**Kick-off: HO coal tender for the Christmas train set**

Families buying our ready-to-run HO (1:87) Christmas set need a tender behind its small steam locomotive. We want an eight-wheel coal tender with no motor or circuit. It is towed, and pulls the cars. Volume is 50,000 a year. It is a middle-priced product, so cost matters, but so do scale looks.

**Must fit**
- 16.5 mm track, with curves down to 457 mm radius.
- Wheels to NMRA S-4.2: back to back 14.4 to 14.7 mm, width at least 2.74 mm, flange depth at most 0.71 mm.
- The locomotive's flat drawbar link: a 2.5 mm hole, underside 12.2 mm above the rail. The user lifts it off by hand.
- Standard magnetic knuckle couplers on the cars, centred 9.9 ± 0.4 mm above the rail. It must couple by pushing and uncouple over track magnets, which stand up to 0.4 mm above the rail.

**Targets**
- At most 140 mm long overall, 38 mm wide and 50 mm above the rail.
- Mass 85 to 115 g, so that it tracks well.
- Train pull of 1 N passes through it. The tender itself may take no more than 0.03 N to roll on level track.
- It survives a 40 N press by a hand from above, anywhere on the body, and still rolls.
- The rails carry up to 16 V; the tender must not connect them.
- Wheels and coupler can be replaced with a small screwdriver.

**Use:** dry rooms, handled by children and adults, packed away each year.

**Making:** we mould small plastics and work small metal pieces. Assembly is by hand with simple jigs. We have no masking line for paint, yet body and running gear must differ in colour, and the same tools must serve other sets' colours.

# The design

Heights are above the rail unless stated. Lengths run rearward from the middle of the floor.

## What the brief demands in numbers

- **Weight on the wheels:** at 100 g the tender weighs about 1 N, or 0.12 N at each of eight axle ends.
- **Hand press:** 40 N spread evenly is 5 N a wheel. Pressed straight above one end wheel, all 40 N lands on that wheel.
- **Train pull:** 1 N enters at the drawbar and leaves at the coupler.

## Getting eight wheels round a 457 mm curve

**1. Two swivelling trucks.** A rigid frame would be simpler. With axles 20.1 and 40.9 mm either side of the wheelbase's middle, the curve asks for (40.9² − 20.1²) / (2 × 457) = 1.4 mm of sideways shift between inner and outer axles. The flanges have only 16.5 − 15.9 = 0.6 mm of play, so the rigid frame would bind or climb. I put trucks of 20.8 mm wheelbase on pivots 61 mm apart. They need asin(30.5 / 457) = 3.8° and can swing 11.6° (front) and 12° (rear).

**2. Captive, not clamped.** A round boss under the floor rests on each truck's bolster. A 4 mm spigot passes through the bolster's 4.3 mm hole, and the screw seats on the spigot. The spigot is 0.25 mm longer than the 1.6 mm bolster is thick, so the truck can turn and rock with the screw tight.

## Rolling on almost nothing

**3. Pointed axles in conical sockets.** A 2.4 mm axle in plain holes, with friction of 0.2, would drag 1 × 0.2 × 1.2 / 4.8 = 0.05 N at the rail, over the limit. A point of 0.15 mm radius drags about 0.006 N. The axle is 25.5 mm long and the socket bottoms are 25.75 mm apart, which leaves 0.25 mm of end float.

**4. Acetal axles, brass wheels.** A metal axle would need insulating bushes. A plastic one separates the rails by itself, and its shoulders set 14.5 mm back to back. Turned brass wheels are round and put 12 g low down.

**5. One-piece truck frames.** Side frames, bolster and sockets are one acetal moulding. Ramped grooves let the wheelsets spring in from below, so there are no bearing caps to fit.

## Surviving a hand

**6. Pads over the flanges.** I estimate that an axle point yields from 3.7 N, still to be tested. Even a centred press exceeds that. Curved pads under the floor therefore stand 0.6 mm above the flanges, and cover ±18° of truck swing. The truck flexes until the flanges land, at an estimated 2.4 to 3.3 N a point. The rest goes straight through wheel to rail.

## Mass and colour

**7. A steel plate on the floor.** Everything else weighs about 41 g, less than half the least mass. A plate of 89 × 29 × 3 mm less its holes adds 7.5 cm³ × 7.85 = 59 g, as low as the floor allows.

**8. Body and underframe as separate ABS mouldings.** Each is coloured in the material, so no masking is needed and a new set needs only new pellets. The coal is a third moulding, in black. It also hides the open tops of the shell's screw posts.

**9. Size.** The tank is 98 mm long and 34 mm wide, with a deck 22.5 mm above its foot. The floor is 106 mm long. That leaves room for drawbar and coupler within 140 mm.

## Pulling at both ends

**10. Drawbar pin.** An upright pin, 2.3 mm at its root, stands on a 3 mm collar whose top is at 12.2 mm, where the link lies. With 1 N at its very tip, the root sees 5.3 N·mm / 1.194 mm³ = 4.44 MPa. Even trebled by the sharp corner there, that is a third of ABS's yield of about 40 MPa.

**11. Coupler.** The shank swings 10° each way on a post. A car of the tender's own length asks for about 7° on the tightest curve. Two whiskers moulded on the PA6 shank centre it; separate springs would be two more tiny pieces to fit by hand. The shank is 1.45 mm thick in a 1.7 mm pocket, so it isn't pinched.

**12. Knuckle and trip pin.** The acetal knuckle opens 25° against a small coil spring. A steel pin is its hinge and is tight in it. The pin's curved tail hangs low, where a track magnet can swing it and open the knuckle.

## How each family is made

- **Shell:** ABS moulding with a slide for each wall, which frees the rivets and peg holes. Tank walls grow from 1.1 mm at the foot to about 1.5 mm at the deck, for draft inside.
- **Underframe:** ABS moulding with a slide for each sill and its steps. The box amidships is cored.
- **Coal, lamp, grab rails, ladder, pocket cover:** small ABS moulds. The lens is clear polystyrene.
- **Truck frames, axles, knuckle:** acetal mouldings. The axle grade contains PTFE, as it runs in acetal. Sleeves form its seats and points without a parting line.
- **Coupler shank:** PA6, parted through the whiskers.
- **Wheels and handrail posts:** turned brass. Wheel tread and bore are cut in one chucking so that they run true.
- **Handrails:** bent brass wire.
- **Trip pin:** cold-headed steel wire.
- **Weight:** blanked and pierced in one stroke, then zinc-plated.
- **Knuckle spring:** coiled stainless wire.
- **Bought:** four 2 × 6 mm washer-head screws and one 1.6 × 5 mm pan-head screw, all thread-forming.

## Order of assembly

1. Put the knuckle in the coupler head and press the straight trip pin through both. Bend its tail in a jig, then fit the spring.
2. Lay the coupler over its post and screw on the pocket cover.
3. Fix the weight to the floor with contact cement.
4. String three posts on each handrail, plant them in the deck and glue them. Cement coal, lamp, lens, grab rails and ladder.
5. Lower the shell over the floor's rim and drive two screws from below.
6. Press the wheels up to the axle shoulders and spring two wheelsets into each truck.
7. Screw on the trucks. Check swivel, coupler height and rolling.

## Check against the brief

| Target | Verdict |
|---|---|
| 457 mm curves | Met by the trucks; coupling to longer cars to be tested |
| Back to back | Met: 14.43 to 14.57 mm |
| Wheel width, flange depth | Width met: 2.8 mm. Flange drawn 0.7 mm deep, with only 0.01 mm to spare: to be tested on the first turned wheels, and drawn shallower if turning can't hold it |
| Drawbar link | Met: 2.3 mm pin, collar at 12.2 mm |
| Coupler height | Met: 10.1 mm, or 9.7 mm with all play taken up, 0.1 mm of it in the axle sockets |
| Clear of magnets | Met: the pin's tip hangs at 0.76 mm at its lowest, 0.36 mm above a magnet. NMRA S-2 asks for 0.8 mm over the rail, so the tail must be bent 0.05 mm higher |
| Coupling and uncoupling | To be tested |
| Length, width, height | Met: about 126, 34.4 and at most 44 mm |
| Mass | Met: about 100 g |
| 1 N pull | Drawbar pin 4.4 MPa; whole coupler to be tested |
| Rolling drag | 0.006 N calculated; to be tested |
| 40 N press | Missed at the handrails: 40 N between two posts makes 40 × 13 / 8 = 65 N·mm, or about 5300 MPa in the 0.5 mm brass wire. It needs hard wire of about 1.2 mm (380 MPa), and bigger posts to hold it. Other fittings and axle points to be tested |
| Rails kept apart | Met: the whole axle is plastic |
| Screwdriver service | Met: wheels change as whole wheelsets, and the rear truck comes off first to reach the coupler's screw |
| Colours without masking | Met |
| Children, yearly storage | Open: wheels and posts of C360 brass hold about 3% lead and need a lead-free grade; we must set the users' least age for the small-parts check. Whiskers to be tested after storage |
| Middle price | Not costed: pieces, tools and handwork at 50,000 a year to be priced before release |

Trade-offs I accept:
- The tender tips over at an estimated 25° of side tilt. More weight below the sills would help, but would show.
- The 0.4 × 0.8 mm whiskers are very fine to mould; first shots must prove that they fill.
- The knuckle's coil is open to fingers and fluff. Handling tests must show that it stays put, or the head must shield it.
- Making wheels and coupler in house adds delicate work.

design.py (build123d, millimetres) builds the pieces and their assembly, and ends with product, the parts list, where each made piece names the folder of its shop programs. Its other words: bodies: what moves as one, the first standing still; joins: how the copies of a body hold; joints: a tree, each at 0 in the pose drawn; stops: copies that meet at the end of a range; followers: pushed along until they touch; rolls: how it runs on the floor; springs: their two ends; order: each copy with the way it comes from, and how far; show: about six seconds of the product at work; along: threaded on before the wire is fixed; limbs: a latch, tab or flap that bends as part of its piece; yearly: how many are made in a year; spec: the ratings, loads, sizes and flows of such a product; tolerances: datums, sizes and fits that matter, by piece. Part 1 of 2:

FILE: design.py
"""HO scale coal tender: front toward -x, standing on its wheel flanges."""
import random
from math import cos, dist, pi, radians, sin, tan

from build123d import *


WALL, DRAFT, PLAY, RUN = 1.2, 1, 0.1, 0.25  # RUN is the running clearance of a moulding
WIDTH = 34
FLOOR_Z = 13.5  # top of the floor; the heights of shell and underframe count from it
RIVET_D, RIVET_SUNK, RIVET_PITCH = 0.5, 0.05, 1.05

# Wheelsets, to the HO standard NMRA S-4.2 for 16.5 mm track
TREAD_D, FLANGE_D, FLANGE_T, WHEEL_W, TREAD_CONE, BACK_TO_BACK = 9.6, 11, 0.7, 2.8, 3, 14.5
FLANGE_ROOT, RIM_EDGE, DISH_D, DISH_DEPTH = 0.3, 0.15, 8, 0.6
AXLE_L, AXLE_D, POINT_R, POINT_ANGLE = 25.5, 2.4, 0.15, 25
BORE_D, TIGHT, SHOULDER_D, SHOULDER_T = 2.5, 0.06, 4, 1
AXLE_Z, RAIL_Z = FLANGE_D / 2, (FLANGE_D - TREAD_D) / 2

# Trucks; heights count from the axles
TRUCK_X, WHEELBASE, SWIVEL = (-27.5, 33.5), 20.8, {"front": 11.6, "rear": 12}
TRUCK_L, TRUCK_TOP, TOP_BAR, BOLSTER_W = 28, 4.1, 0.6, 8.2
SIDE_Y, SIDE_T, BOLSTER_T = 12.1, 1.4, 1.6
SOCKET_ANGLE, SOCKET_END_R, SOCKET_LIP, RAMP_Z = 30, 0.1, 0.25, (-0.45, -1.1)
EQUALIZER_T, SPRING_T, JOURNAL_T = 0.6, 0.3, 1.6
BOLT_SPACING, TIE_BOLT_X, EQUALIZER_PIN, SLOT_Z = 4.2, 1.2, (5.35, 1.55), -1.3
CENTRE_PLATE_D, GATE_PAD_Y, GATE_PAD_D, GATE_PAD_H = 10, 6.4, 2.6, 0.5
JOURNAL_W, JOURNAL_TOP, JOURNAL_BOTTOM = 3.1, 2.9, -0.7

# Shell
TANK_L, TANK_H, CORNER_R, RIM_WALL = 98, 22.5, 1, 1.1
BUNKER_H, BUNKER_FOOT, BUNKER_TOP, BUNKER_R = 29.3, (-44.8, 21.5), (-41.6, 15), 1.5
BEAD_W, BEAD_T = 0.7, 0.2
PLATFORM_L, PLATFORM_Z, TREAD_Z, TREAD_OUT, TREAD_T = 5, (1.2, 10.4), 3.9, 0.9, 0.7
PLATFORM_W, BULKHEAD_X, BULKHEAD_H = 24, (-40, 14.4), 6
HATCH_X, HATCH, HATCH_H, DOOR = 35, (8, 17), 1.6, (11, 8)
ROW_LOW, ROW_MID, ROW_FRONT, ROW_TOP, ROW_END = 1.2, 11.6, 20.7, 21.6, 47.8
SEAM_FRONT, SEAM_BUNKER, SEAM_FIRST, SEAM_PITCH, SEAM_REAR, SEAM_GAP, ZIGZAG = -44.7, -34, -29.4, 19, 47, 1, 1.3
SCREW_X, POST_D, POST_CORE_D, PILOT_D, PILOT_L = (-13, 11.9), 4.4, 2.2, 1.6, 5.5
COAL_EDGE, COAL_H, COAL_TOP, LUMPS, LUMP_PITCH, LUMP_R = 4.2, 7.4, (34, 10), (17, 10), 2.9, 2.4
COAL_L, COAL_W = BULKHEAD_X[1] - BULKHEAD_X[0] - WALL - 4 * PLAY, WIDTH - 2 * WALL - 4 * PLAY

# Fittings on the shell
GRAB_D, GRAB_OUT, GRAB_Y, GRAB_Z, GRAB_L = 1.1, 1.3, 14.8, 11.5, 18
PEG_D, PEG_L, PEG_COLLAR, GLUE_GAP, LEAD_IN = 1, 1.2, 1.6, 0.1, 0.3
PEG_HOLE = PEG_D + GLUE_GAP
LADDER_Y, LADDER_OUT, LADDER_H, LADDER_HORNS, BAR = -9.5, 2.7, 20.5, 4, 1.1
LADDER_W, LADDER_PEGS, RUNGS = 4.6, 14.8, 6
LAMP_D, LAMP_L, LAMP_X, LAMP_UP, BOARD = 4.4, 5.4, 49.2, 4.7, (4.1, 1.6)
LAMP_PEG_X, LAMP_PEG, LAMP_FOOT, LAMP_BORE, LENS_D, LENS_H = 44, (4, 2), (8.5, 4.4, WALL), 2.5, 3.6, 0.7
STANCHION_X, STANCHION_PITCH, STANCHION_Y, RAIL_UP = 20.7, 13, 14.4, 1.8
BALL_D, NECK_D, FOOT_D, FOOT_L, WIRE_D, EYELET_D = 1.3, 0.9, 0.9, 1.3, 0.5, 0.6
HANDRAIL_L, HANDRAIL_R, HANDRAIL_END = 27.6, 0.8, 2.2

# Underframe
FRAME_L, SILL_H, SILL_T = 106, 3.1, 1.4
SILL_ROWS, SILL_PITCH, CROSS_BEAM_X, BODY_BOLSTER_X = 1.6, 1.2, (-5.3, 10), (-29.5, 34)  # rivet groups
STEP_X, STEP_H, STEP_W, STEP_RECESS = 51.5, 7.7, 6.2, 0.4
BOX_X, BOX, BOX_H, BOX_EDGE_R, BRAKE_X, BRAKE_Y, BRAKE_L, BRAKE_D = 3.6, (10.2, 8.7), 7.7, 0.6, 0.4, -8, 7.2, 3
PIN_X, PIN_D, PIN_TOP, COLLAR_D, COLLAR_TOP, TONGUE_Z = -63.2, 2.3, 4.7, 3, -0.6, (-3.8, -2)
BOSS_D, BRACKET_Y = 7.8, 15.7
SPIGOT_D, WEIGHT_PEG_H, RIB, RIM_H, CLEAR_D, DRAFT_BOX_X, GUSSET = 4, 3.2, 1, 1.2, 2.4, -38.5, 3
WEIGHT, WEIGHT_X, WEIGHT_R, WEIGHT_HOLES = (89, 29, 3), -1.5, 2, (4.4, 5.4)
PAD_GAP, PAD_SWEEP = 0.6, 18
PAD_Z = AXLE_Z + FLANGE_D / 2 + PAD_GAP - FLOOR_Z
BOSS_Z = AXLE_Z + TRUCK_TOP - FLOOR_Z
SPIGOT_Z = BOSS_Z - BOLSTER_T - RUN
AXLE_X = [x + way * WHEELBASE / 2 for x in TRUCK_X for way in (-1, 1)]

# Knuckle coupler, to the HO standard NMRA S-2: its centre stands 9.9 +- 0.4 over the rail, and the trip pin's tip 0.8 or more.
# The shank lies on the cover and the pin hangs by its head; as they tip in their play, the centre sinks 0.3 and the tip 0.45.
COUPLER_X, COUPLER_Z, SHANK_L, SWING, OPENING = 46, RAIL_Z + 10.1, 9.8, 10, 25
POCKET_W, POCKET_H, POCKET_FRONT, PIVOT_D, COVER_PILOT_D = 6.8, 1.7, 4, 3.2, 1.25
SHANK_W, SHANK_T, EYE_D, HEAD_H, TAIL = 2.4, POCKET_H - RUN, 4.7, 3.3, (3.3, 2.4)
HUB_D, HEEL_R, HEEL_ANGLES = 2.3, (1.7, 2.3), (-42, -60)
WHISKER_R, WHISKER_L, WHISKER_ANGLE, WHISKER_T, WHISKER_H = 3, 4.8, 3.5, 0.4, 0.8
COIL_D, COIL_WIRE, COIL_Y, COIL_X, COIL_FREE, PIP_D, PIP_L = 1, 0.06, -2.7, (-1, 2.1), 3.9, 0.7, 0.5
TRIP_D, TRIP_R, TRIP_REACH, TRIP_ANGLE, TRIP_CLEAR = 0.8, 5, 6, -22, 1.3
TRIP_HEAD_D, TRIP_HEAD_H, TRIP_TIGHT = 1.3, 0.4, 0.01
TRIP_H = COUPLER_Z + HEAD_H / 2 - RAIL_Z - TRIP_CLEAR - TRIP_D / 2
TRIP_L = TRIP_H + TRIP_REACH - (2 - pi / 2) * TRIP_R
POCKET_Z = COUPLER_Z - FLOOR_Z - SHANK_T / 2
SILL_W = POCKET_W + 2 * RIB

UP = (Align.CENTER, Align.CENTER, Align.MIN)
DOWN = (Align.CENTER, Align.CENTER, Align.MAX)
SIDES = (-1, 1)


def polar(r, angle):
    return r * cos(radians(angle)), r * sin(radians(angle))


def outline(*points, mode=Mode.ADD):
    """A polygon where its points lie, whichever way they run."""
    area = sum(a[0] * b[1] - a[1] * b[0] for a, b in zip(points, points[1:] + points[:1]))
    return Polygon(*(points if area > 0 else points[::-1]), align=None, mode=mode)


def symmetric(*points, mode=Mode.ADD):
    """A polygon from its right half."""
    return outline(*points, *[(-x, y) for x, y in points[::-1] if x], mode=mode)


def row(start, end, pitch=RIVET_PITCH):
    gaps = round(dist(start, end) / pitch)
    return [tuple(a + (b - a) * k / gaps for a, b in zip(start, end)) for k in range(gaps + 1)]


def side_rivets(spots):
    """Rivet heads on both sides; where rows cross, the first keeps its rivet."""
    kept = []
    for spot in spots:
        if all(dist(spot, other) > 1.2 * RIVET_D for other in kept):
            kept.append(spot)
    return [(x, side * (WIDTH / 2 - RIVET_SUNK), z) for x, z in kept for side in SIDES]


def shell_rivets():
    low, high = ROW_LOW + RIVET_PITCH, ROW_TOP - RIVET_PITCH
    seams = [SEAM_FIRST + k * SEAM_PITCH for k in range(4)]
    spots = row((-ROW_END, ROW_LOW), (ROW_END, ROW_LOW)) + row((SEAM_BUNKER, ROW_TOP), (ROW_END, ROW_TOP))
    spots += row((-ROW_END, ROW_FRONT), (SEAM_BUNKER, ROW_FRONT)) + row((SEAM_BUNKER, ROW_TOP), (SEAM_BUNKER, BUNKER_H - ROW_LOW))
    spots += row((SEAM_FRONT, low), (SEAM_FRONT, ROW_FRONT - RIVET_PITCH))
    for x in seams:  # double rows, staggered
        spots += row((x, low), (x, high)) + row((x + SEAM_GAP, low - RIVET_PITCH / 2), (x + SEAM_GAP, high - RIVET_PITCH / 2))
    spots += row((-ROW_END, ROW_MID), (seams[1], ROW_MID)) + row((seams[1], ROW_MID), (seams[2], high))  # coal floor and slope sheet
    spots += row((SEAM_REAR, low), (SEAM_REAR, high), ZIGZAG)
    for x in (SEAM_REAR - SEAM_GAP / 2, SEAM_REAR + SEAM_GAP / 2):
        spots += row((x, low + ZIGZAG / 2), (x, high - ZIGZAG / 2), ZIGZAG)
    rear = [(TANK_L / 2 - RIVET_SUNK, y, z) for level in (ROW_LOW, ROW_TOP) for y, z in row((1.5 - GRAB_Y, level), (GRAB_Y - 1.5, level))]
    return side_rivets(spots) + rear


def stanchion_spots():
    return [(STANCHION_X + k * STANCHION_PITCH, side * STANCHION_Y) for side in SIDES for k in range(3)]


def shell_room():
    """The space inside the tank, the platform and the hatch."""
    with BuildPart() as room:
        with BuildSketch():
            RectangleRounded(TANK_L - 2 * RIM_WALL, WIDTH - 2 * RIM_WALL, 0.8)
        extrude(amount=TANK_H - WALL, taper=DRAFT)
        fillet(room.edges().group_by(Axis.Z)[-1], 0.3)
        with BuildSketch(Plane.XY.offset(TANK_H - WALL)), Locations((HATCH_X, 0)):
            SlotOverall(HATCH[1] - 2 * WALL, HATCH[0] - 2 * WALL, rotation=90)
        extrude(amount=HATCH_H, taper=3 * DRAFT)
        with BuildSketch(Plane.XY.offset(PLATFORM_Z[0])), Locations((-TANK_L / 2, 0)):
            Rectangle(PLATFORM_L - WALL, PLATFORM_W - 2 * WALL, align=(Align.MAX, Align.CENTER))
        extrude(amount=PLATFORM_Z[1] - PLATFORM_Z[0] - WALL, taper=DRAFT)
    return room.part


def make_shell():
    end, side_y = TANK_L / 2, WIDTH / 2
    with BuildSketch(Plane.XZ) as profile:
        outline((-end, 0), (end, 0), (end, TANK_H), (BUNKER_FOOT[1], TANK_H), (BUNKER_TOP[1], BUNKER_H),
                (BUNKER_TOP[0], BUNKER_H), (BUNKER_FOOT[0], TANK_H), (-end, TANK_H))
        fillet(profile.vertices().filter_by(lambda v: abs(v.X) < end - 1), BUNKER_R)
    with BuildPart() as bead:  # along the bunker's edge
        with BuildSketch(Plane.XZ.offset(side_y)):
            add(profile.sketch_local)
            offset(amount=-BEAD_W, mode=Mode.SUBTRACT)
            with Locations((CORNER_R + PLAY - end, TANK_H - 1)):
                Rectangle(end - CORNER_R + BUNKER_FOOT[1], BUNKER_H, align=Align.MIN, mode=Mode.INTERSECT)
        extrude(amount=BEAD_T)
        fillet(bead.edges().group_by(Axis.Y)[0], BEAD_T - 0.05)
    with BuildPart() as shell:
        extrude(profile.sketch, side_y, both=True)
        fillet(shell.edges().filter_by(Axis.Z), CORNER_R)
        with BuildSketch(Plane.YZ):  # the bunker, between its side boards
            symmetric((side_y - WALL, TANK_H), (side_y - WALL + 0.2, BUNKER_H + 1))
        extrude(amount=end, both=True, mode=Mode.SUBTRACT)
        with BuildSketch(Plane.XZ), Locations(*[(x, TANK_H) for x in BULKHEAD_X]):
            symmetric((WALL / 2, 0), (WALL / 2 - 0.12, BULKHEAD_H))
        extrude(amount=side_y - WALL / 2, both=True)
        add([bead.part, mirror(bead.part, Plane.XZ, mode=Mode.PRIVATE)])
        with BuildSketch(Plane.XY.offset(TANK_H)), Locations((HATCH_X, 0)):  # water hatch and its lid
            SlotOverall(HATCH[1], HATCH[0], rotation=90)
        extrude(amount=HATCH_H, taper=3 * DRAFT)
        with BuildSketch(Plane.XY.offset(TANK_H + HATCH_H)), Locations((HATCH_X, 0)):
            SlotOverall(HATCH[1] - WALL, HATCH[0] - WALL, rotation=90)
        extrude(amount=0.3)
        with BuildSketch(Plane.YZ.offset(-end)), Locations((0, sum(PLATFORM_Z) / 2)):  # fireman's platform
            Rectangle(PLATFORM_W, PLATFORM_Z[1] - PLATFORM_Z[0])
        extrude(amount=-PLATFORM_L, taper=DRAFT)
        fillet(shell.faces().sort_by(Axis.X)[0].edges().sort_by(Axis.Z)[0], 1)
        with Locations((-end - PLATFORM_L, 0, TREAD_Z)):
            Box(2 * TREAD_OUT, PLATFORM_W - 2, TREAD_T)
        with Locations(*[(-end, side * DOOR[0] / 4, PLATFORM_Z[1] + 1) for side in SIDES]):  # coal doors
            Box(0.6, DOOR[0] / 2 - 0.5, DOOR[1], align=UP)
        add(shell_room(), mode=Mode.SUBTRACT)
        with BuildSketch(), Locations(*[(x, 0) for x in SCREW_X]):  # screw posts, which pass through the weight and stand on the floor
            Circle(POST_D / 2)
        extrude(amount=TANK_H - WALL, taper=-DRAFT)
        with BuildSketch(Plane.XY.offset(PILOT_L)), Locations(*[(x, 0) for x in SCREW_X]):
            Circle(POST_CORE_D / 2)
        extrude(amount=TANK_H, taper=-DRAFT, mode=Mode.SUBTRACT)
        with Locations(*[(x, 0) for x in SCREW_X]):
            Cylinder(PILOT_D / 2, TANK_H, align=UP, mode=Mode.SUBTRACT)
        with Locations(*[(x, y, TANK_H) for x, y in stanchion_spots()]):
            Hole((FOOT_D + GLUE_GAP) / 2, WALL)
        with Locations((LAMP_PEG_X, 0, TANK_H)):
            Box(LAMP_PEG[0] + GLUE_GAP, LAMP_PEG[1] + GLUE_GAP, WALL, align=DOWN, mode=Mode.SUBTRACT)
        pegs = [(way * end, side * GRAB_Y, GRAB_Z + k * GRAB_L / 2) for way in SIDES for side in SIDES for k in (-1, 0, 1)]
        stiles = [LADDER_Y + side * LADDER_W / 2 for side in SIDES]
        with Locations(*pegs, *[(end, y, GRAB_Z + LADDER_PEGS / 2) for y in stiles]):
            Cylinder(PEG_HOLE / 2, 3.4, rotation=(0, 90, 0), mode=Mode.SUBTRACT)
        with BuildSketch(Plane.YZ.offset(end)), Locations(*[(y, GRAB_Z - LADDER_PEGS / 2) for y in stiles]):  # slots for the ladder's lower pegs
            SlotOverall(PEG_HOLE + 3 * PLAY, PEG_HOLE, rotation=90)
        extrude(amount=-1.7, mode=Mode.SUBTRACT)
        with Locations((BULKHEAD_X[0] + WALL / 2, 0, TANK_H)):  # room for the coal's gate mark
            Box(2, 5, 0.5, align=(Align.MIN, Align.CENTER, Align.MAX), mode=Mode.SUBTRACT)
        with Locations(*shell_rivets()):
            Sphere(RIVET_D / 2, rotation=(0, 0, 180))
    return shell.part


def coal_heap(inset=0):
    """The heap under the lumps; with an inset, the hollow in it."""
    levels = [(0, COAL_L, COAL_W), (COAL_EDGE - inset, COAL_L - 0.3, COAL_W - 0.3), (COAL_H - inset, *COAL_TOP)]
    with BuildPart() as heap:
        for z, length, width in levels:
            with BuildSketch(Plane.XY.offset(z)):
                Rectangle(length - 2 * inset, width - 2 * inset)
        loft(ruled=True)
    return heap.part


def make_coal():
    chance, lumps = random.Random(7), []
    with BuildPart() as coal:
        add(coal_heap())
        for spot in GridLocations(LUMP_PITCH, LUMP_PITCH, *LUMPS).local_locations:
            x, y = (v + chance.uniform(-0.5, 0.5) for v in tuple(spot.position)[:2])
            to_end, to_side = COAL_L / 2 - abs(x), COAL_W / 2 - abs(y)
            rise = min(1, 2 * to_end / (COAL_L - COAL_TOP[0]), 2 * to_side / (COAL_W - COAL_TOP[1]))
            bed = Pos(x, y, COAL_EDGE + rise * (COAL_H - COAL_EDGE) - 0.9) * Rot(0, 0, chance.uniform(0, 90))
            with BuildSketch(bed, mode=Mode.PRIVATE) as foot:
                RegularPolygon(min(LUMP_R, to_end - 0.4, to_side - 0.4), chance.choice((4, 5, 6)))
            lumps.append(extrude(foot.sketch, chance.uniform(1.5, 2.2), taper=25, mode=Mode.PRIVATE))
        add(lumps)
        add(coal_heap(WALL), mode=Mode.SUBTRACT)
    return coal.part


def make_grab_rail():
    """Its shoulders bear on x = 0."""
    with BuildPart() as rail:
        with BuildLine(Plane.XZ):
            FilletPolyline((0, -GRAB_L / 2), (GRAB_OUT, -GRAB_L / 2), (GRAB_OUT, GRAB_L / 2), (0, GRAB_L / 2), radius=0.7)
        with BuildSketch(Plane.YZ), Locations((0, -GRAB_L / 2)):
            Circle(GRAB_D / 2)
        sweep()
        with BuildSketch(Plane.YZ):
            Circle(PEG_D / 2)
        extrude(amount=GRAB_OUT)
        for d, length in ((PEG_COLLAR, 0.3), (PEG_D, -PEG_L)):
            with BuildSketch(Plane.YZ), GridLocations(0, GRAB_L / 2, 1, 3):
                Circle(d / 2)
            extrude(amount=length)
        chamfer(rail.edges().group_by(Axis.X)[0], LEAD_IN / 2)
    return rail.part


def make_ladder():
    """Its feet bear on x = 0; the stiles rise on past the deck."""
    with BuildPart() as ladder:
        with BuildSketch(Plane.YZ.offset(LADDER_OUT)):
            with Locations((0, LADDER_HORNS / 2)), GridLocations(LADDER_W, 0, 2, 1):
                Rectangle(BAR, LADDER_H + LADDER_HORNS)
            with GridLocations(0, (LADDER_H - 2) / (RUNGS - 1), 1, RUNGS):
                Rectangle(LADDER_W, BAR)
        extrude(amount=-BAR)
        with BuildSketch(Plane.YZ), GridLocations(LADDER_W, LADDER_PEGS, 2, 2):
            Rectangle(PEG_COLLAR, PEG_COLLAR)
        extrude(amount=LADDER_OUT, taper=-DRAFT)
        with BuildSketch(Plane.YZ), GridLocations(LADDER_W, LADDER_PEGS, 2, 2):
            Circle(PEG_D / 2)
        extrude(amount=-PEG_L)
        chamfer(ladder.edges().group_by(Axis.X)[0], LEAD_IN / 2)
    return ladder.part


def make_lamp():
    """Its origin is the root of the oblong peg that aims it, on the deck."""
    back = LAMP_X - LAMP_PEG_X
    with BuildPart() as lamp:
        with BuildSketch(Plane.YZ.offset(back)), Locations((0, LAMP_UP)):
            Circle(LAMP_D / 2)
        extrude(amount=LAMP_L)
        fillet(lamp.edges().sort_by(Axis.X)[-1], 0.35)
        with Locations((back + 0.3 + BOARD[0] / 2, 0, LAMP_UP)):  # number boards
            Box(BOARD[0], LAMP_D + 0.4, BOARD[1])
        with BuildSketch(Plane.XZ):  # bracket
            outline((0, 0), (back + 0.6, 0), (back + 4.4, LAMP_UP - 1.4), (back + 0.3, LAMP_UP - 1.4))
        extrude(amount=1.5, both=True)
        with Locations((TANK_L / 2 - LAMP_PEG_X, 0)):
            Box(*LAMP_FOOT, align=(Align.MAX, Align.CENTER, Align.MIN))
        Box(*LAMP_PEG, WALL, align=DOWN)
        chamfer(lamp.edges().group_by(Axis.Z)[0], LEAD_IN)
        with BuildSketch(Plane.YZ.offset(back + LAMP_L)), Locations((0, LAMP_UP)):
            Circle(LAMP_BORE / 2)
        extrude(amount=WALL - LAMP_L, taper=DRAFT, mode=Mode.SUBTRACT)
    return lamp.part


def make_lens():
    with BuildPart() as lens:
        with BuildSketch(Plane.XZ):
            with BuildLine():
                stem = (LAMP_BORE - GLUE_GAP) / 2
                Polyline((0, LENS_H), (0, -PEG_L), (stem - LEAD_IN, -PEG_L), (stem, LEAD_IN - PEG_L), (stem, 0), (LENS_D / 2, 0), (LENS_D / 2, LENS_H / 2))
                TangentArc((0, LENS_H), (LENS_D / 2, LENS_H / 2), tangent=(1, 0))
            make_face()
        revolve(axis=Axis.Z)
    return lens.part


def stanchion_profile():
    """Radius and height from the ball's neck down to the end of the foot."""
    neck_z, foot = RAIL_UP - (BALL_D**2 - NECK_D**2) ** 0.5 / 2, FOOT_D / 2
    return [(NECK_D / 2, neck_z), (NECK_D / 2, neck_z - 0.25), (BALL_D / 2, 0.25), (BALL_D / 2, 0),
            (foot, 0), (foot, LEAD_IN - FOOT_L), (foot - LEAD_IN / 2, -FOOT_L)]


def make_stanchion():
    """Its shoulder bears on z = 0."""
    profile, top = stanchion_profile(), (0, RAIL_UP + BALL_D / 2)
    with BuildPart() as post:
        with BuildSketch(Plane.XZ):
            with BuildLine():
                Polyline(*profile, (0, -FOOT_L), top)
                ThreePointArc(top, (BALL_D / 2, RAIL_UP), profile[0])
            make_face()
        revolve(axis=Axis.Z)
        with Locations((0, 0, RAIL_UP)):
            Cylinder(EYELET_D / 2, 2 * BALL_D, rotation=(0, 90, 0), mode=Mode.SUBTRACT)
    return post.part


def make_handrail():
    with BuildPart() as rail:
        with BuildLine():
            FilletPolyline((0, 0), (HANDRAIL_L + HANDRAIL_R / 2, 0), (HANDRAIL_L + HANDRAIL_R / 2, HANDRAIL_END), radius=HANDRAIL_R)
        with BuildSketch(Plane.YZ):
            Circle(WIRE_D / 2)
        sweep()
    return rail.part


def sill_rivets():
    columns = [x + side * SILL_ROWS / 2 for x in (-STEP_X, STEP_X) for side in SIDES]
    columns += [x + side * SILL_PITCH / 2 for x in CROSS_BEAM_X for side in SIDES]
    columns += [x + side * (SILL_ROWS / 2 + k * SILL_PITCH) for x in BODY_BOLSTER_X for side in SIDES for k in range(3)]
    return side_rivets([(x, (side * SILL_ROWS - SILL_H) / 2) for x in columns for side in SIDES])

def box_room():
    with BuildPart() as room:
        with BuildSketch(), Locations((BOX_X, 0)):
            RectangleRounded(BOX[0] - 2 * WALL, BOX[1] - 2 * WALL, 0.5)
        extrude(amount=WALL - BOX_H, taper=DRAFT)
    return room.part


def make_underframe():
    end, side_y = FRAME_L / 2, WIDTH / 2
    trucks = [(x, 0) for x in TRUCK_X]
    pocket_front = COUPLER_X - POCKET_FRONT
    with BuildSketch() as pads:  # each follows a flange's crest as the truck swings
        crest = Vector(WHEELBASE / 2, (BACK_TO_BACK + FLANGE_T) / 2)
        with BuildLine(mode=Mode.PRIVATE):
            path = ThreePointArc(*[crest.rotate(Axis.Z, k * PAD_SWEEP) for k in (-1, 0, 1)])
        SlotArc(path, RIB)
        mirror(about=Plane.XZ)
        mirror(about=Plane.YZ)
    with BuildPart() as frame:
        with BuildSketch(Plane.XZ):
            symmetric((end, -SILL_H), (end - SILL_H * tan(radians(DRAFT)), 0))
            with Locations(*[(side * STEP_X, 0) for side in SIDES]):  # corner steps
                symmetric((end - STEP_X, -SILL_H), (1.9, -4.4), (2.4, -5.9), (STEP_W / 2, 0.4 - STEP_H), (STEP_W / 2, -STEP_H))
        extrude(amount=side_y, both=True)
        with BuildSketch(Plane.XY.offset(-WALL)):
            Rectangle(FRAME_L - 2 * SILL_T, WIDTH - 2 * SILL_T)
        extrude(amount=-STEP_H, taper=-DRAFT, mode=Mode.SUBTRACT)
        with BuildSketch(Plane.YZ):
            symmetric(*[(side_y - SILL_T + (h - WALL) * tan(radians(DRAFT)), -h) for h in (SILL_H, STEP_H + 1)])
        extrude(amount=FRAME_L, both=True, mode=Mode.SUBTRACT)
        for side in SIDES:
            with BuildSketch(Plane.XZ.offset(side * side_y)), Locations(*[(way * STEP_X, 0) for way in SIDES]):
                symmetric((1.1, -4.9), (1.7, -5.5), (2.3, 0.5 - STEP_H))
                symmetric((1.15, -SILL_H), (0.7, -4.3))
            extrude(amount=-side * STEP_RECESS, mode=Mode.SUBTRACT)
            with BuildSketch(Plane.XZ.offset(side * BRACKET_Y)), Locations((end, 0)):  # bracket for the uncoupling lever
                outline((-0.1, 0), (-0.1, 0.6), (-0.4, 0.6), (-0.5, 2.1), (-1.1, 2.8), (-1.6, 2.8), (-1.9, 1.8), (-2.6, 1.3), (-3.3, 0.3), (-3.3, 0))
                with Locations((-1.15, 1.3)):
                    SlotOverall(1.3, 0.5, rotation=90, mode=Mode.SUBTRACT)
            extrude(amount=side * 1)
            with BuildSketch(Plane.YZ.offset(side * (end - 0.1))):  # gussets behind the steps
                inner = side_y - SILL_T + 0.2
                outline((inner, -SILL_H), (inner - GUSSET, -SILL_H), (inner, -SILL_H - GUSSET))
                mirror(about=Plane.YZ)
            extrude(amount=-side * WALL)
        with BuildSketch(Plane.XY.offset(-WALL)):  # centre sill
            with GridLocations(0, SILL_W - RIB, 1, 2):
                Rectangle(FRAME_L - SILL_T, RIB)
        extrude(amount=WALL - SILL_H)
        with BuildSketch(Plane.XY.offset(-WALL)):  # draft gear box
            outline((-end + 0.1, -SILL_W / 2), (DRAFT_BOX_X, -SILL_W / 2), (DRAFT_BOX_X, SILL_W / 2), (-end + 0.1, SILL_W / 2))
            offset(amount=-RIB, mode=Mode.SUBTRACT)
        extrude(amount=WALL + TONGUE_Z[0])
        with BuildSketch(Plane.XY.offset(TONGUE_Z[0])):  # drawbar tongue
            outline((PIN_X, -COLLAR_D / 2), (0.1 - end, -SILL_W / 2), (0.1 - end, SILL_W / 2), (PIN_X, COLLAR_D / 2))
        extrude(amount=TONGUE_Z[1] - TONGUE_Z[0])
        with BuildSketch(*[Plane.XZ.offset(side * WALL) for side in SIDES]):
            outline((PIN_X + COLLAR_D, TONGUE_Z[1]), (0.1 - end, TONGUE_Z[1]), (0.1 - end, 0))
        extrude(amount=RIB / 2, both=True)
        with Locations((PIN_X, 0, TONGUE_Z[0])):  # drawbar pin, on its collar
            Cylinder(COLLAR_D / 2, COLLAR_TOP - TONGUE_Z[0], align=UP)
        with BuildSketch(Plane.XY.offset(COLLAR_TOP)), Locations((PIN_X, 0)):
            Circle(PIN_D / 2)
        extrude(amount=PIN_TOP - COLLAR_TOP, taper=DRAFT)
        with BuildSketch(Plane.XY.offset(-WALL)), Locations((BOX_X, 0)):  # box amidships
            RectangleRounded(*BOX, 1)
        extrude(amount=WALL - BOX_H, taper=DRAFT)
        fillet(frame.faces(Select.LAST).sort_by(Axis.Z)[0].edges(), BOX_EDGE_R)
        add(box_room(), mode=Mode.SUBTRACT)
        for x, length, d in [(0, BRAKE_L, BRAKE_D), (-2.7, 0.7, BRAKE_D + 0.7), (2.3, 0.7, BRAKE_D + 0.7)]:  # brake cylinder and its flanges
            with BuildSketch(Plane.YZ.offset(BRAKE_X + x)), Locations((BRAKE_Y, -WALL)):
                SlotOverall(d + 2.6, d, rotation=90)
                Rectangle(2 * d, 2 * d, align=(Align.CENTER, Align.MIN), mode=Mode.SUBTRACT)
            extrude(amount=length / 2, both=True)
        with BuildSketch(Plane.XY.offset(-WALL)), Locations(*trucks):  # the ring that rests on each bolster
            Circle(BOSS_D / 2)
        extrude(amount=WALL + BOSS_Z, taper=DRAFT)
        with BuildSketch(Plane.XY.offset(BOSS_Z)), Locations(*trucks):
            Circle(BOSS_D / 2 - RIB + PLAY)
        extrude(amount=-WALL - BOSS_Z, taper=DRAFT, mode=Mode.SUBTRACT)
        with BuildSketch(Plane.XY.offset(-WALL)), Locations(*trucks):  # pads over the flanges
            add(pads.sketch)
        extrude(amount=WALL + PAD_Z, dir=(0, 0, 1))
        with BuildSketch(Plane.XY.offset(SPIGOT_Z)), Locations(*trucks):  # truck spigots
            Circle(SPIGOT_D / 2)
        extrude(amount=-SPIGOT_Z - WALL, taper=-DRAFT)
        with BuildSketch(), Locations(*trucks):  # pegs for the weight
            Circle(SPIGOT_D / 2)
        extrude(amount=WEIGHT_PEG_H, taper=DRAFT)
        with Locations(*trucks):
            Cylinder(PILOT_D / 2, 2 * STEP_H, mode=Mode.SUBTRACT)
        with BuildSketch(Plane.XY.offset(-WALL)):  # coupler pocket
            outline((pocket_front - RIB, -SILL_W / 2), (end - 0.1, -SILL_W / 2), (end - 0.1, SILL_W / 2), (pocket_front - RIB, SILL_W / 2))
        extrude(amount=WALL + POCKET_Z)
        with BuildSketch(Plane.XY.offset(POCKET_Z)), Locations((pocket_front - RIB / 2, 0)):  # lug that keeps the cover square
            Rectangle(RIB, SILL_W / 2)
        extrude(amount=-RIB, taper=5 * DRAFT)
        mouth = end - 0.1 - COUPLER_X
        stop_y = mouth * tan(radians(SWING)) + SHANK_W / 2 / cos(radians(SWING))
        with BuildSketch(Plane.XY.offset(POCKET_Z)), Locations((COUPLER_X, 0)):  # its mouth stops the shank
            half = [(-POCKET_FRONT, POCKET_W / 2), (mouth - RIB, POCKET_W / 2), (mouth - RIB, stop_y), (mouth + RIB, stop_y)]
            outline(*half, *[(x, -y) for x, y in half[::-1]])
        extrude(amount=POCKET_H, mode=Mode.SUBTRACT)
        with BuildSketch(Plane.YZ.offset(COUPLER_X)):  # lead-in for the whiskers
            symmetric((POCKET_W / 2 + LEAD_IN, POCKET_Z), (POCKET_W / 2, POCKET_Z + LEAD_IN))
        extrude(amount=mouth - RIB, mode=Mode.SUBTRACT)
        with BuildSketch():  # rim that locates the shell
            RectangleRounded(TANK_L - 2 * RIM_WALL - 2 * RUN, WIDTH - 2 * RIM_WALL - 3 * PLAY, 1.2)
            offset(amount=-RIB, mode=Mode.SUBTRACT)
        extrude(amount=RIM_H)
        with Locations((COUPLER_X, 0, POCKET_Z)):  # the coupler's post runs on through the floor, round the screw's tip
            Cylinder(PIVOT_D / 2, RIM_H - POCKET_Z, align=UP)
            Cylinder(COVER_PILOT_D / 2, STEP_H, align=UP, mode=Mode.SUBTRACT)
        with Locations(*[(x, 0) for x in SCREW_X]):
            Hole(CLEAR_D / 2, WALL)
        with Locations(((TANK_L - RIM_WALL) / 2, 0)):  # room for the shell's gate mark
            Box(RIM_WALL + PLAY, 6, 0.5, align=DOWN, mode=Mode.SUBTRACT)
        with Locations(*sill_rivets()):
            Sphere(RIVET_D / 2)
    return frame.part


def make_weight():
    with BuildPart() as weight:
        with BuildSketch():
            with Locations((WEIGHT_X, 0)):
                RectangleRounded(*WEIGHT[:2], WEIGHT_R)
            for places, d in zip((TRUCK_X, SCREW_X), WEIGHT_HOLES):
                with Locations(*[(x, 0) for x in places]):
                    Circle(d / 2, mode=Mode.SUBTRACT)
        extrude(amount=WEIGHT[2])
    return weight.part


def truck_sockets():
    """The cones in which the axle points run. A ramped groove leads each point in, and a lip keeps it there"""
    slope, depth = tan(radians(SOCKET_ANGLE)), (AXLE_L + RUN) / 2 - SIDE_Y
    mouth = SOCKET_END_R + depth * slope
    neck = depth - SOCKET_LIP / sin(radians(SOCKET_ANGLE))
    with BuildPart() as sockets:
        for side in SIDES:
            for x in (-WHEELBASE / 2, WHEELBASE / 2):
                with Locations((x, side * SIDE_Y)):
                    Cone(mouth, SOCKET_END_R, depth, align=UP, rotation=(-90 * side, 0, 0))
                for z, deep in zip((0, *RAMP_Z, -AXLE_Z), (neck, neck, depth, depth)):
                    with BuildSketch(Plane.XY.offset(z)), Locations((x, side * SIDE_Y)):
                        symmetric((SOCKET_END_R + deep * slope, 0), (SOCKET_END_R, side * deep))
                loft(ruled=True)
    return sockets.part


def make_truck():
    """Its origin lies on the pivot, at the height of the axles."""
    face, end, under = Plane.XZ.offset(SIDE_Y + SIDE_T), TRUCK_L / 2, TRUCK_TOP - TOP_BAR
    journals = [(way * WHEELBASE / 2, 0) for way in SIDES]
    with BuildSketch() as equalizer:
        with BuildLine():
            Polyline((7.6, 4.25), (3.3, 1.15), (0, 1.15), (0, -0.8), (4.45, -0.8), (8.3, 2.7), (9.4, JOURNAL_TOP), (11.3, JOURNAL_TOP))
            ThreePointArc((11.3, JOURNAL_TOP), (9.6, 4.45), (7.6, 4.25))
        make_face()
        mirror(about=Plane.YZ)
    with BuildSketch() as spring:
        symmetric((2.7, 1), (2.7, 1.5), (2, 1.5), (2, 1.9), (1.3, 1.9), (1.3, 2.3), (1.8, 2.3), (1.8, 2.6), (2.4, 2.6), (2.4, 3))
    with BuildPart() as truck:
        with BuildSketch(face):
            with BuildLine():  # pedestal
                Polyline((13, -1.5), (7.4, -1.5))
                ThreePointArc((7.4, -1.5), (7.3, 0.8), (7.9, under))
                Line((7.9, under), (end - 0.2, under))
                ThreePointArc((end - 0.2, under), (13, 1), (13, -1.5))
            make_face()
            outline((0, -2.6), (6.4, -2.6), (7.1, -2.2), (13.6, -2.2), (13.6, -1.5), (6.9, -1.5), (6.2, -1.9), (0, -1.9))  # tie bar
            for x, z in [(TIE_BOLT_X, -2.6), *[((WHEELBASE + way * BOLT_SPACING) / 2, -2.2) for way in SIDES]]:  # its bolts
                with Locations((x, z)):
                    RectangleRounded(0.8, 0.8, 0.2)
            mirror(about=Plane.YZ)
            symmetric((end, TRUCK_TOP), (end, under), (8, under), (8, under - 0.3), (BOLSTER_W / 2, under - 0.3), (BOLSTER_W / 2, TRUCK_TOP - WALL))  # top bar
            symmetric((4.6, -0.4), (5.7, -0.6), (5.7, -1.1), (5.2, -1.1), (5.2, -1.9))  # spring plank
            add([equalizer.sketch, spring.sketch])
            with Locations(*[(x, SLOT_Z) for x, _ in journals]):
                Rectangle(2.5, 0.4, mode=Mode.SUBTRACT)
        extrude(amount=-SIDE_T)
        with BuildSketch(face):
            add(equalizer.sketch)
        extrude(amount=EQUALIZER_T)
        with BuildSketch(face.offset(EQUALIZER_T)), Locations(*[(way * EQUALIZER_PIN[0], EQUALIZER_PIN[1]) for way in SIDES]):
            Circle(0.55)
        extrude(amount=0.15)
        with BuildSketch(face):  # relief: leaf spring, top bar, plates and pedestal ribs
            add(spring.sketch)
            symmetric((end, TRUCK_TOP), (end, under))
            symmetric((2, -1.5), (2, -1.9))
            symmetric((1.3, -0.8), (1.3, -1.2))
            with Locations(*journals), GridLocations(BOLT_SPACING, 0, 2, 1), Locations((0, 0.5)):
                Rectangle(0.5, 4)
        extrude(amount=SPRING_T)
        with BuildSketch(face), Locations((0, 2)):  # spring band
            Rectangle(0.9, 1.7)
        extrude(amount=EQUALIZER_T - 0.1)
        with BuildSketch(face), Locations(*journals):  # journal boxes
            with Locations((0, JOURNAL_BOTTOM + JOURNAL_W / 2)):
                Circle(JOURNAL_W / 2)
            symmetric((JOURNAL_W / 2, JOURNAL_BOTTOM + JOURNAL_W / 2), (JOURNAL_W / 2, JOURNAL_TOP))
        extrude(amount=JOURNAL_T - 0.3)
        with BuildSketch(face), Locations(*journals):  # their lids and hinges
            symmetric((0, 0.1), (0.7, 0.25), (1.4, 0.9), (1.4, 2.4), (1.1, 2.8), (0.55, 2.8), (0.55, under))
        extrude(amount=JOURNAL_T)
        with BuildSketch(face.offset(JOURNAL_T)), Locations(*journals):
            symmetric((0.4, 2.2), (0.4, under))
        extrude(amount=0.2)
        mirror(about=Plane.XZ)
        with Locations((0, 0, TRUCK_TOP)):  # bolster
            Box(BOLSTER_W, 2 * SIDE_Y, BOLSTER_T, align=DOWN)
            Cylinder(CENTRE_PLATE_D / 2, BOLSTER_T, align=DOWN)
            Hole(SPIGOT_D / 2 + 1.5 * PLAY)
            with Locations((0, GATE_PAD_Y)):  # pad for the mould's gate
                Cylinder(GATE_PAD_D / 2, GATE_PAD_H, align=UP)
        add(truck_sockets(), mode=Mode.SUBTRACT)
    return truck.part


def wheel_tread():
    """Radius and height of the tread's root and front edge, from the wheel's back."""
    front = TREAD_D / 2 - (WHEEL_W - FLANGE_T - FLANGE_ROOT) * tan(radians(TREAD_CONE))
    return (TREAD_D / 2, FLANGE_T + FLANGE_ROOT), (front, WHEEL_W)


def make_wheel():
    (root_r, root_z), (front_r, _) = wheel_tread()
    crest = FLANGE_D / 2 - FLANGE_T / 2
    with BuildPart() as wheel:
        with BuildSketch(Plane.XZ):
            with BuildLine():
                Polyline((root_r, root_z), (front_r, WHEEL_W - RIM_EDGE), (front_r - RIM_EDGE, WHEEL_W), (DISH_D / 2, WHEEL_W),
                         (DISH_D / 2, WHEEL_W - DISH_DEPTH), (BORE_D / 2, WHEEL_W - DISH_DEPTH), (BORE_D / 2, 0), (crest, 0))
                ThreePointArc((crest, 0), (FLANGE_D / 2, FLANGE_T / 2), (crest, FLANGE_T))
                Line((crest, FLANGE_T), (root_r + FLANGE_ROOT, FLANGE_T))
                TangentArc((root_r + FLANGE_ROOT, FLANGE_T), (root_r, root_z), tangent=(-1, 0))
            make_face()
        revolve(axis=Axis.Z)
    return wheel.part


def make_axle():
    """One moulding, which insulates the wheels; they are pressed up to its shoulders, which set the gauge."""
    seat, shoulder = (BORE_D + TIGHT) / 2, BACK_TO_BACK / 2
    apex = AXLE_L / 2 + POINT_R / sin(radians(POINT_ANGLE)) - POINT_R
    half = [(0, apex), (seat, apex - seat / tan(radians(POINT_ANGLE))), (seat, shoulder), (SHOULDER_D / 2, shoulder),
            (SHOULDER_D / 2, shoulder - SHOULDER_T), (AXLE_D / 2, shoulder - 1.5 * SHOULDER_T)]
    with BuildPart() as axle:
        with BuildSketch(Plane.XZ) as section:
            symmetric(*half, *[(r, -z) for r, z in half[::-1]])
            fillet(section.vertices().filter_by(lambda v: abs(v.X) < PLAY), POINT_R)
            split(bisect_by=Plane.YZ)
        revolve(axis=Axis.Z)
    return axle.part


def fork_room():
    """The slot between the cheeks of the coupler's head, with room for the knuckle's gate mark."""
    with BuildPart() as room:
        with BuildSketch(Plane.XY.offset(-SHANK_T / 2)), Locations((SHANK_L, 0)):
            r = HUB_D / 2 + 0.3
            Circle(r)
            outline((-0.6, 0), (-0.6, r + LEAD_IN), (3, r + LEAD_IN), (3, -2.25), (COIL_X[0], -2.25), (COIL_X[0], 0))
        extrude(amount=POCKET_H)
    return room.part


def make_coil():
    with BuildPart() as coil:
        Cylinder(COIL_D / 2, COIL_X[1] - COIL_X[0], align=UP)
        Hole(COIL_D / 2 - COIL_WIRE)
    return coil.part


def make_shank():
    """Its origin lies on the pocket's post, at the coupler's centre height."""
    with BuildPart() as shank:
        with BuildSketch() as head, Locations((SHANK_L, 0)):  # head: guard lip, closing stop, opening stop
            outline((-2.2, SHANK_W / 2), (-1.1, 2.3), (1.7, 3.5), (2.4, 2.6), (1.3, 1.6), (1.3, -0.4), (1.85, -1.2), polar(2.2, HEEL_ANGLES[0]),
                    polar(1.5, HEEL_ANGLES[0]), polar(1.55, HEEL_ANGLES[0] - 20), polar(1.5, HEEL_ANGLES[1] - OPENING),
                    polar(2.15, HEEL_ANGLES[1] - OPENING), (COIL_X[0], -2), (-2.2, -SHANK_W / 2))
            fillet(head.vertices().filter_by(lambda v: v.Y > 2), 0.45)
        extrude(amount=HEAD_H / 2, both=True)
        with BuildSketch():
            Circle(EYE_D / 2)
            Rectangle(*TAIL, align=(Align.MAX, Align.CENTER))
            Rectangle(SHANK_L - 1.5, SHANK_W, align=(Align.MIN, Align.CENTER))
            with Locations((SHANK_L + COIL_X[0], 0)):  # seat for the knuckle spring
                Rectangle(0.7, COIL_D / 2 - COIL_Y, align=Align.MAX)
        extrude(amount=SHANK_T / 2, both=True)
        with BuildSketch() as whiskers:  # centring springs, as moulded: the pocket's walls press each tip in by 0.1
            with BuildLine():
                bow = CenterArc((0, 0), WHISKER_R, 90 + WHISKER_ANGLE, 180 - 2 * WHISKER_ANGLE)
                PolarLine(bow @ 0, WHISKER_L, WHISKER_ANGLE)
                PolarLine(bow @ 1, WHISKER_L, -WHISKER_ANGLE)
            trace(line_width=WHISKER_T)
            Circle(EYE_D / 2)
            Rectangle(*TAIL, align=(Align.MAX, Align.CENTER))
            fillet(whiskers.vertices().filter_by(lambda v: -WHISKER_R < v.X < 0 and abs(abs(v.Y) - TAIL[1] / 2) < PLAY), WHISKER_T / 2)
        extrude(amount=WHISKER_H / 2, both=True)
        add(fork_room(), mode=Mode.SUBTRACT)
        with BuildSketch(Plane.YZ.offset(SHANK_L + COIL_X[0])), Locations((COIL_Y, 0)):
            Circle(PIP_D / 2)
        extrude(amount=PIP_L, taper=15)
        Hole(PIVOT_D / 2 + PLAY)
        with Locations((SHANK_L, 0, HEAD_H / 2)):
            Hole((TRIP_D + PLAY) / 2)
    return shank.part


def make_knuckle():
    """Its origin lies on the trip pin. The slanted face behind its lip pulls the next coupler."""
    with BuildPart() as knuckle:
        with BuildSketch() as hook:
            outline(polar(HEEL_R[0], HEEL_ANGLES[0]), polar(2.2, HEEL_ANGLES[0]), (2.7, -1.45), (3.4, -1.05), (3.5, -0.6), (2.9, 0.6), (3.05, 0.9),
                    (3.55, 0.85), (4.4, -0.6), (4.3, -1.3), (3.3, -2.3), (COIL_X[1], -2.3), (COIL_X[1], -2.05), polar(HEEL_R[1], HEEL_ANGLES[1]), polar(HEEL_R[0], HEEL_ANGLES[1]))
            fillet(hook.vertices().filter_by(lambda v: v.X > COIL_X[1] + PLAY and v.Y < 0), 0.5)
            fillet(hook.vertices().filter_by(lambda v: v.Y > 0), 0.2)
        extrude(amount=HEAD_H / 2, both=True)
        with BuildSketch():
            Circle(HUB_D / 2)
            outline((0.9, 0), (2.4, -1.5), polar(HEEL_R[1], HEEL_ANGLES[1]), (0, -0.9))
            with Locations((COIL_X[1], COIL_Y - COIL_D / 2)):  # seat for the spring
                Rectangle(0.8, COIL_D, align=Align.MIN)
        extrude(amount=SHANK_T / 2, both=True)
        with BuildSketch(Plane.YZ.offset(COIL_X[1])), Locations((COIL_Y, 0)):
            Circle(PIP_D / 2)
        extrude(amount=-PIP_L, taper=15)
        with Locations((0, 0, SHANK_T / 2)):
            CounterSinkHole((TRIP_D - TRIP_TIGHT) / 2, (TRIP_D + LEAD_IN) / 2)
    return knuckle.part


def make_trip_pin(bent=True):
    """Its origin lies under its head. It is pressed in straight, down to the head, and its tail is then bent in a jig that sets
    height and heading. The knurl that grips the knuckle is drawn plain"""
    with BuildPart() as pin:
        with BuildLine(Plane.XZ):
            if bent:
                FilletPolyline((0, 0), (0, -TRIP_H), (TRIP_REACH, -TRIP_H), radius=TRIP_R)
            else:
                Line((0, 0), (0, -TRIP_L))
        with BuildSketch():
            Circle(TRIP_D / 2)
        sweep()
        chamfer(pin.faces().filter_by(GeomType.PLANE).sort_by(Axis.Z)[0].edges(), LEAD_IN / 2)
        Cylinder(TRIP_HEAD_D / 2, TRIP_HEAD_H, align=UP)
        fillet(pin.edges().sort_by(Axis.Z)[-1], TRIP_HEAD_H / 2)
    return pin.part


def make_cover():
    with BuildPart() as cover:
        with BuildSketch():
            with Locations((PLAY - POCKET_FRONT, 0)):
                RectangleRounded(FRAME_L / 2 - COUPLER_X + POCKET_FRONT - 2 * PLAY, SILL_W - 0.8, 0.5, align=(Align.MIN, Align.CENTER))
            Circle(0.95, mode=Mode.SUBTRACT)
        extrude(amount=-RIB)
    return cover.part


def make_screw(d, length, head_d, collar_d):
    """A thread-forming screw with a cross-recessed pan head, on a collar if it is wide-headed."""
    with BuildPart() as screw:
        Cylinder(head_d / 2, 0.8 * d, align=UP)
        fillet(screw.edges().sort_by(Axis.Z)[-1], 0.35 * d)
        Cylinder(collar_d / 2, 0.25 * d, align=UP)
        Cylinder(d / 2, length, align=DOWN)
        chamfer(screw.edges().sort_by(Axis.Z)[0], 0.2 * d)
        with Locations((0, 0, 0.8 * d)), PolarLocations(0, 2, angular_range=180):
            Box(d, 0.25 * d, d, mode=Mode.SUBTRACT)
    return screw.part


WHEEL_SEATS = [Location((x, side * BACK_TO_BACK / 2, AXLE_Z), (-90 * side, 0, 0)) for side in SIDES for x in AXLE_X]
DECK_Z = FLOOR_Z + TANK_H
KNUCKLE_X = COUPLER_X + SHANK_L

if __name__ == "__main__":
    truck, axle, wheel = make_truck(), make_axle(), make_wheel()
    grab_rail, stanchion, handrail, screw = make_grab_rail(), make_stanchion(), make_handrail(), make_screw(2, 6, 3.6, 5.5)
    assembly = Compound(children=[
        Location((0, 0, FLOOR_Z)) * make_underframe(),  # Underframe-1
        Location((0, 0, FLOOR_Z)) * make_weight(),  # Weight-1
        Location((0, 0, FLOOR_Z)) * make_shell(),  # Shell-1
        Location((sum(BULKHEAD_X) / 2, 0, DECK_Z)) * make_coal(),  # Coal load-1
        *[Location((way * TANK_L / 2, side * GRAB_Y, FLOOR_Z + GRAB_Z), (0, 0, 90 - 90 * way)) * grab_rail for way in SIDES for side in SIDES],  # Grab rail
        Location((TANK_L / 2, LADDER_Y, FLOOR_Z + GRAB_Z)) * make_ladder(),  # Ladder-1
        Location((LAMP_PEG_X, 0, DECK_Z)) * make_lamp(),  # Lamp-1
        Location((LAMP_X + LAMP_L, 0, DECK_Z + LAMP_UP), (0, 90, 0)) * make_lens(),  # Lamp lens-1
        *[Location((x, y, DECK_Z)) * stanchion for x, y in stanchion_spots()],  # Handrail post
        *[Location((STANCHION_X - BALL_D / 2, side * STANCHION_Y, DECK_Z + RAIL_UP), (90 + 90 * side, 0, 0)) * handrail for side in SIDES],  # Handrail
        *[Location((x, 0, AXLE_Z)) * truck for x in TRUCK_X],  # Truck frame
        *[Location((x, 0, AXLE_Z), (90, 0, 0)) * axle for x in AXLE_X],  # Axle
        *[seat * wheel for seat in WHEEL_SEATS],  # Wheel
        Location((COUPLER_X, 0, COUPLER_Z)) * make_shank(),  # Coupler shank-1
        Location((KNUCKLE_X, 0, COUPLER_Z)) * make_knuckle(),  # Knuckle-1
        Location((KNUCKLE_X + COIL_X[0], COIL_Y, COUPLER_Z), (0, 90, 0)) * make_coil(),  # Knuckle spring-1
        Location((KNUCKLE_X, 0, COUPLER_Z + HEAD_H / 2), (0, 0, TRIP_ANGLE)) * make_trip_pin(),  # Trip pin-1
        Location((COUPLER_X, 0, FLOOR_Z + POCKET_Z)) * make_cover(),  # Pocket cover-1
        Location((COUPLER_X, 0, FLOOR_Z + POCKET_Z - RIB), (180, 0, 0)) * make_screw(1.6, 5, 3.2, 3.2),  # Cover screw-1
        *[Location((x, 0, FLOOR_Z + SPIGOT_Z), (180, 0, 0)) * screw for x in TRUCK_X],  # Screw
        *[Location((x, 0, FLOOR_Z - WALL), (180, 0, 0)) * screw for x in SCREW_X],  # Screw
    ])

GREEN, RED, BLACK = "#24503c plastic", "#c8322b plastic", "black plastic"
SETS = range(1, 5)
WHISKERS = {"near whisker": -1, "far whisker": 1}


def made(folder, material, finish, **more):
    return {"folder": folder, "material": material, "finish": finish, **more}


def bought(name, d, length):
    return {"bought": name, "material": "steel", "finish": "blackened steel",
            "threads": [{"male": True, "d": d, "pitch": -0.4 * d, "from": [0, 0, 0], "to": [0, 0, -length]}]}


product = {
    "name": "HO scale model train tender",
    "yearly": 50000,
    "pieces": {
        "Underframe": made("underframe", "ABS", RED),
        "Weight": made("weight", "steel DC01", "zinc steel"),
        "Shell": made("shell", "ABS", GREEN),
        "Coal load": made("coal", "ABS", BLACK),
        "Grab rail": made("grab_rail", "ABS", GREEN),
        "Ladder": made("ladder", "ABS", GREEN),
        "Lamp": made("lamp", "ABS", GREEN),
        "Lamp lens": made("lens", "PS", "clear"),
        "Handrail post": made("stanchion", "brass C360", "brass"),
        "Handrail": made("handrail", "brass C260", "brass"),
        "Truck frame": made("truck", "acetal (POM)", RED, flexible=True),  # its bolster bends to let the wheelsets in
        "Axle": made("axle", "acetal (POM)", BLACK),  # a grade with PTFE in it, to run in the acetal sockets
        "Wheel": made("wheel", "brass C360", "blackened steel"),
        "Coupler shank": made("shank", "PA6", BLACK),
        "Knuckle": made("knuckle", "acetal (POM)", BLACK),
        "Knuckle spring": made("coil", "stainless steel 304", "stainless steel"),
        "Trip pin": made("trip_pin", "cold-heading steel C10C", "blackened steel", set=True),
        "Pocket cover": made("cover", "ABS", BLACK),
        "Cover screw": bought("pan-head thread-forming screw 1.6 x 5", 1.6, 5),
        "Screw": bought("washer-head thread-forming screw 2 x 6", 2, 6),
    },
    "bodies": {
        "car": ["Underframe-1"],
        "front truck": ["Truck frame-1"],
        "rear truck": ["Truck frame-2"],
        **{f"wheelset {n}": [f"Axle-{n}", f"Wheel-{n}", f"Wheel-{n + 4}"] for n in SETS},
        "coupler": ["Coupler shank-1", "Knuckle spring-1"],
        "knuckle": ["Knuckle-1", "Trip pin-1"],
    },
    "joins": [
        *[[name, "Shell-1", "glue"] for name in ("Coal load-1", "Ladder-1", "Lamp-1", *[f"Grab rail-{n}" for n in SETS])],
        ["Lamp lens-1", "Lamp-1", "glue"],
        *[[f"Handrail post-{n + 1}", "Shell-1", "glue"] for n in range(6)],
        *[[f"Handrail-{n // 3 + 1}", f"Handrail post-{n + 1}", "glue"] for n in range(6)],
        ["Weight-1", "Underframe-1", "glue"],  # contact cement, which stays elastic
        *[[f"Wheel-{k}", f"Axle-{n}", "press"] for n in SETS for k in (n, n + 4)],
        ["Trip pin-1", "Knuckle-1", "press"],
    ],
    "joints": [
        *[{"name": f"{end} swivel", "type": "hinge", "on": "car", "moves": f"{end} truck", "at": [x, 0, FLOOR_Z + BOSS_Z], "axis": [0, 0, 1], "range": [-SWIVEL[end], SWIVEL[end]]}
          for end, x in zip(SWIVEL, TRUCK_X)],
        *[{"name": f"axle {n}", "type": "hinge", "on": "front truck" if n < 3 else "rear truck", "moves": f"wheelset {n}", "at": [x, 0, AXLE_Z], "axis": [0, 1, 0]}
          for n, x in zip(SETS, AXLE_X)],
        {"name": "coupler swing", "type": "hinge", "on": "car", "moves": "coupler", "at": [COUPLER_X, 0, COUPLER_Z], "axis": [0, 0, 1], "range": [-SWING, SWING]},
        {"name": "knuckle", "type": "hinge", "on": "coupler", "moves": "knuckle", "at": [KNUCKLE_X, 0, COUPLER_Z], "axis": [0, 0, -1], "range": [0, OPENING]},
    ],
    "limbs": [{"name": name, "of": "Coupler shank-1", "box": [[-WHISKER_R, side * (EYE_D / 2 + PLAY), -SHANK_T / 2], [WHISKER_L, side * POCKET_W, SHANK_T / 2]],
               "at": list(Vector(COUPLER_X, 0, COUPLER_Z) + Vector(polar(WHISKER_R, side * 125))), "axis": [0, 0, -side], "range": [0, SWING]} for name, side in WHISKERS.items()],
    "followers": [{"joint": name, "between": [name, "Underframe-1"], "toward": -1} for name in WHISKERS],
    "springs": [{"copy": "Knuckle spring-1", "from": ["coupler", [KNUCKLE_X + COIL_X[0], COIL_Y, COUPLER_Z]], "to": ["knuckle", [KNUCKLE_X + COIL_X[1], COIL_Y, COUPLER_Z]]}],
    "stops": [
        *[{"joint": f"{end} swivel", "at": way * SWIVEL[end], "between": [wheel, "Underframe-1"]} for end, way, wheel in (
            ("front", -1, "Wheel-1"), ("front", 1, "Wheel-5"), ("rear", -1, "Wheel-8"), ("rear", 1, "Wheel-4"))],
        *[{"joint": "coupler swing", "at": at, "between": ["Coupler shank-1", "Underframe-1"]} for at in (-SWING, SWING)],
        *[{"joint": "knuckle", "at": at, "between": ["Knuckle-1", "Coupler shank-1"]} for at in (0, OPENING)],
    ],
    "rolls": {"along": [1, 0, 0], "wheels": [[f"axle {n}", f"Wheel-{n}"] for n in SETS]},
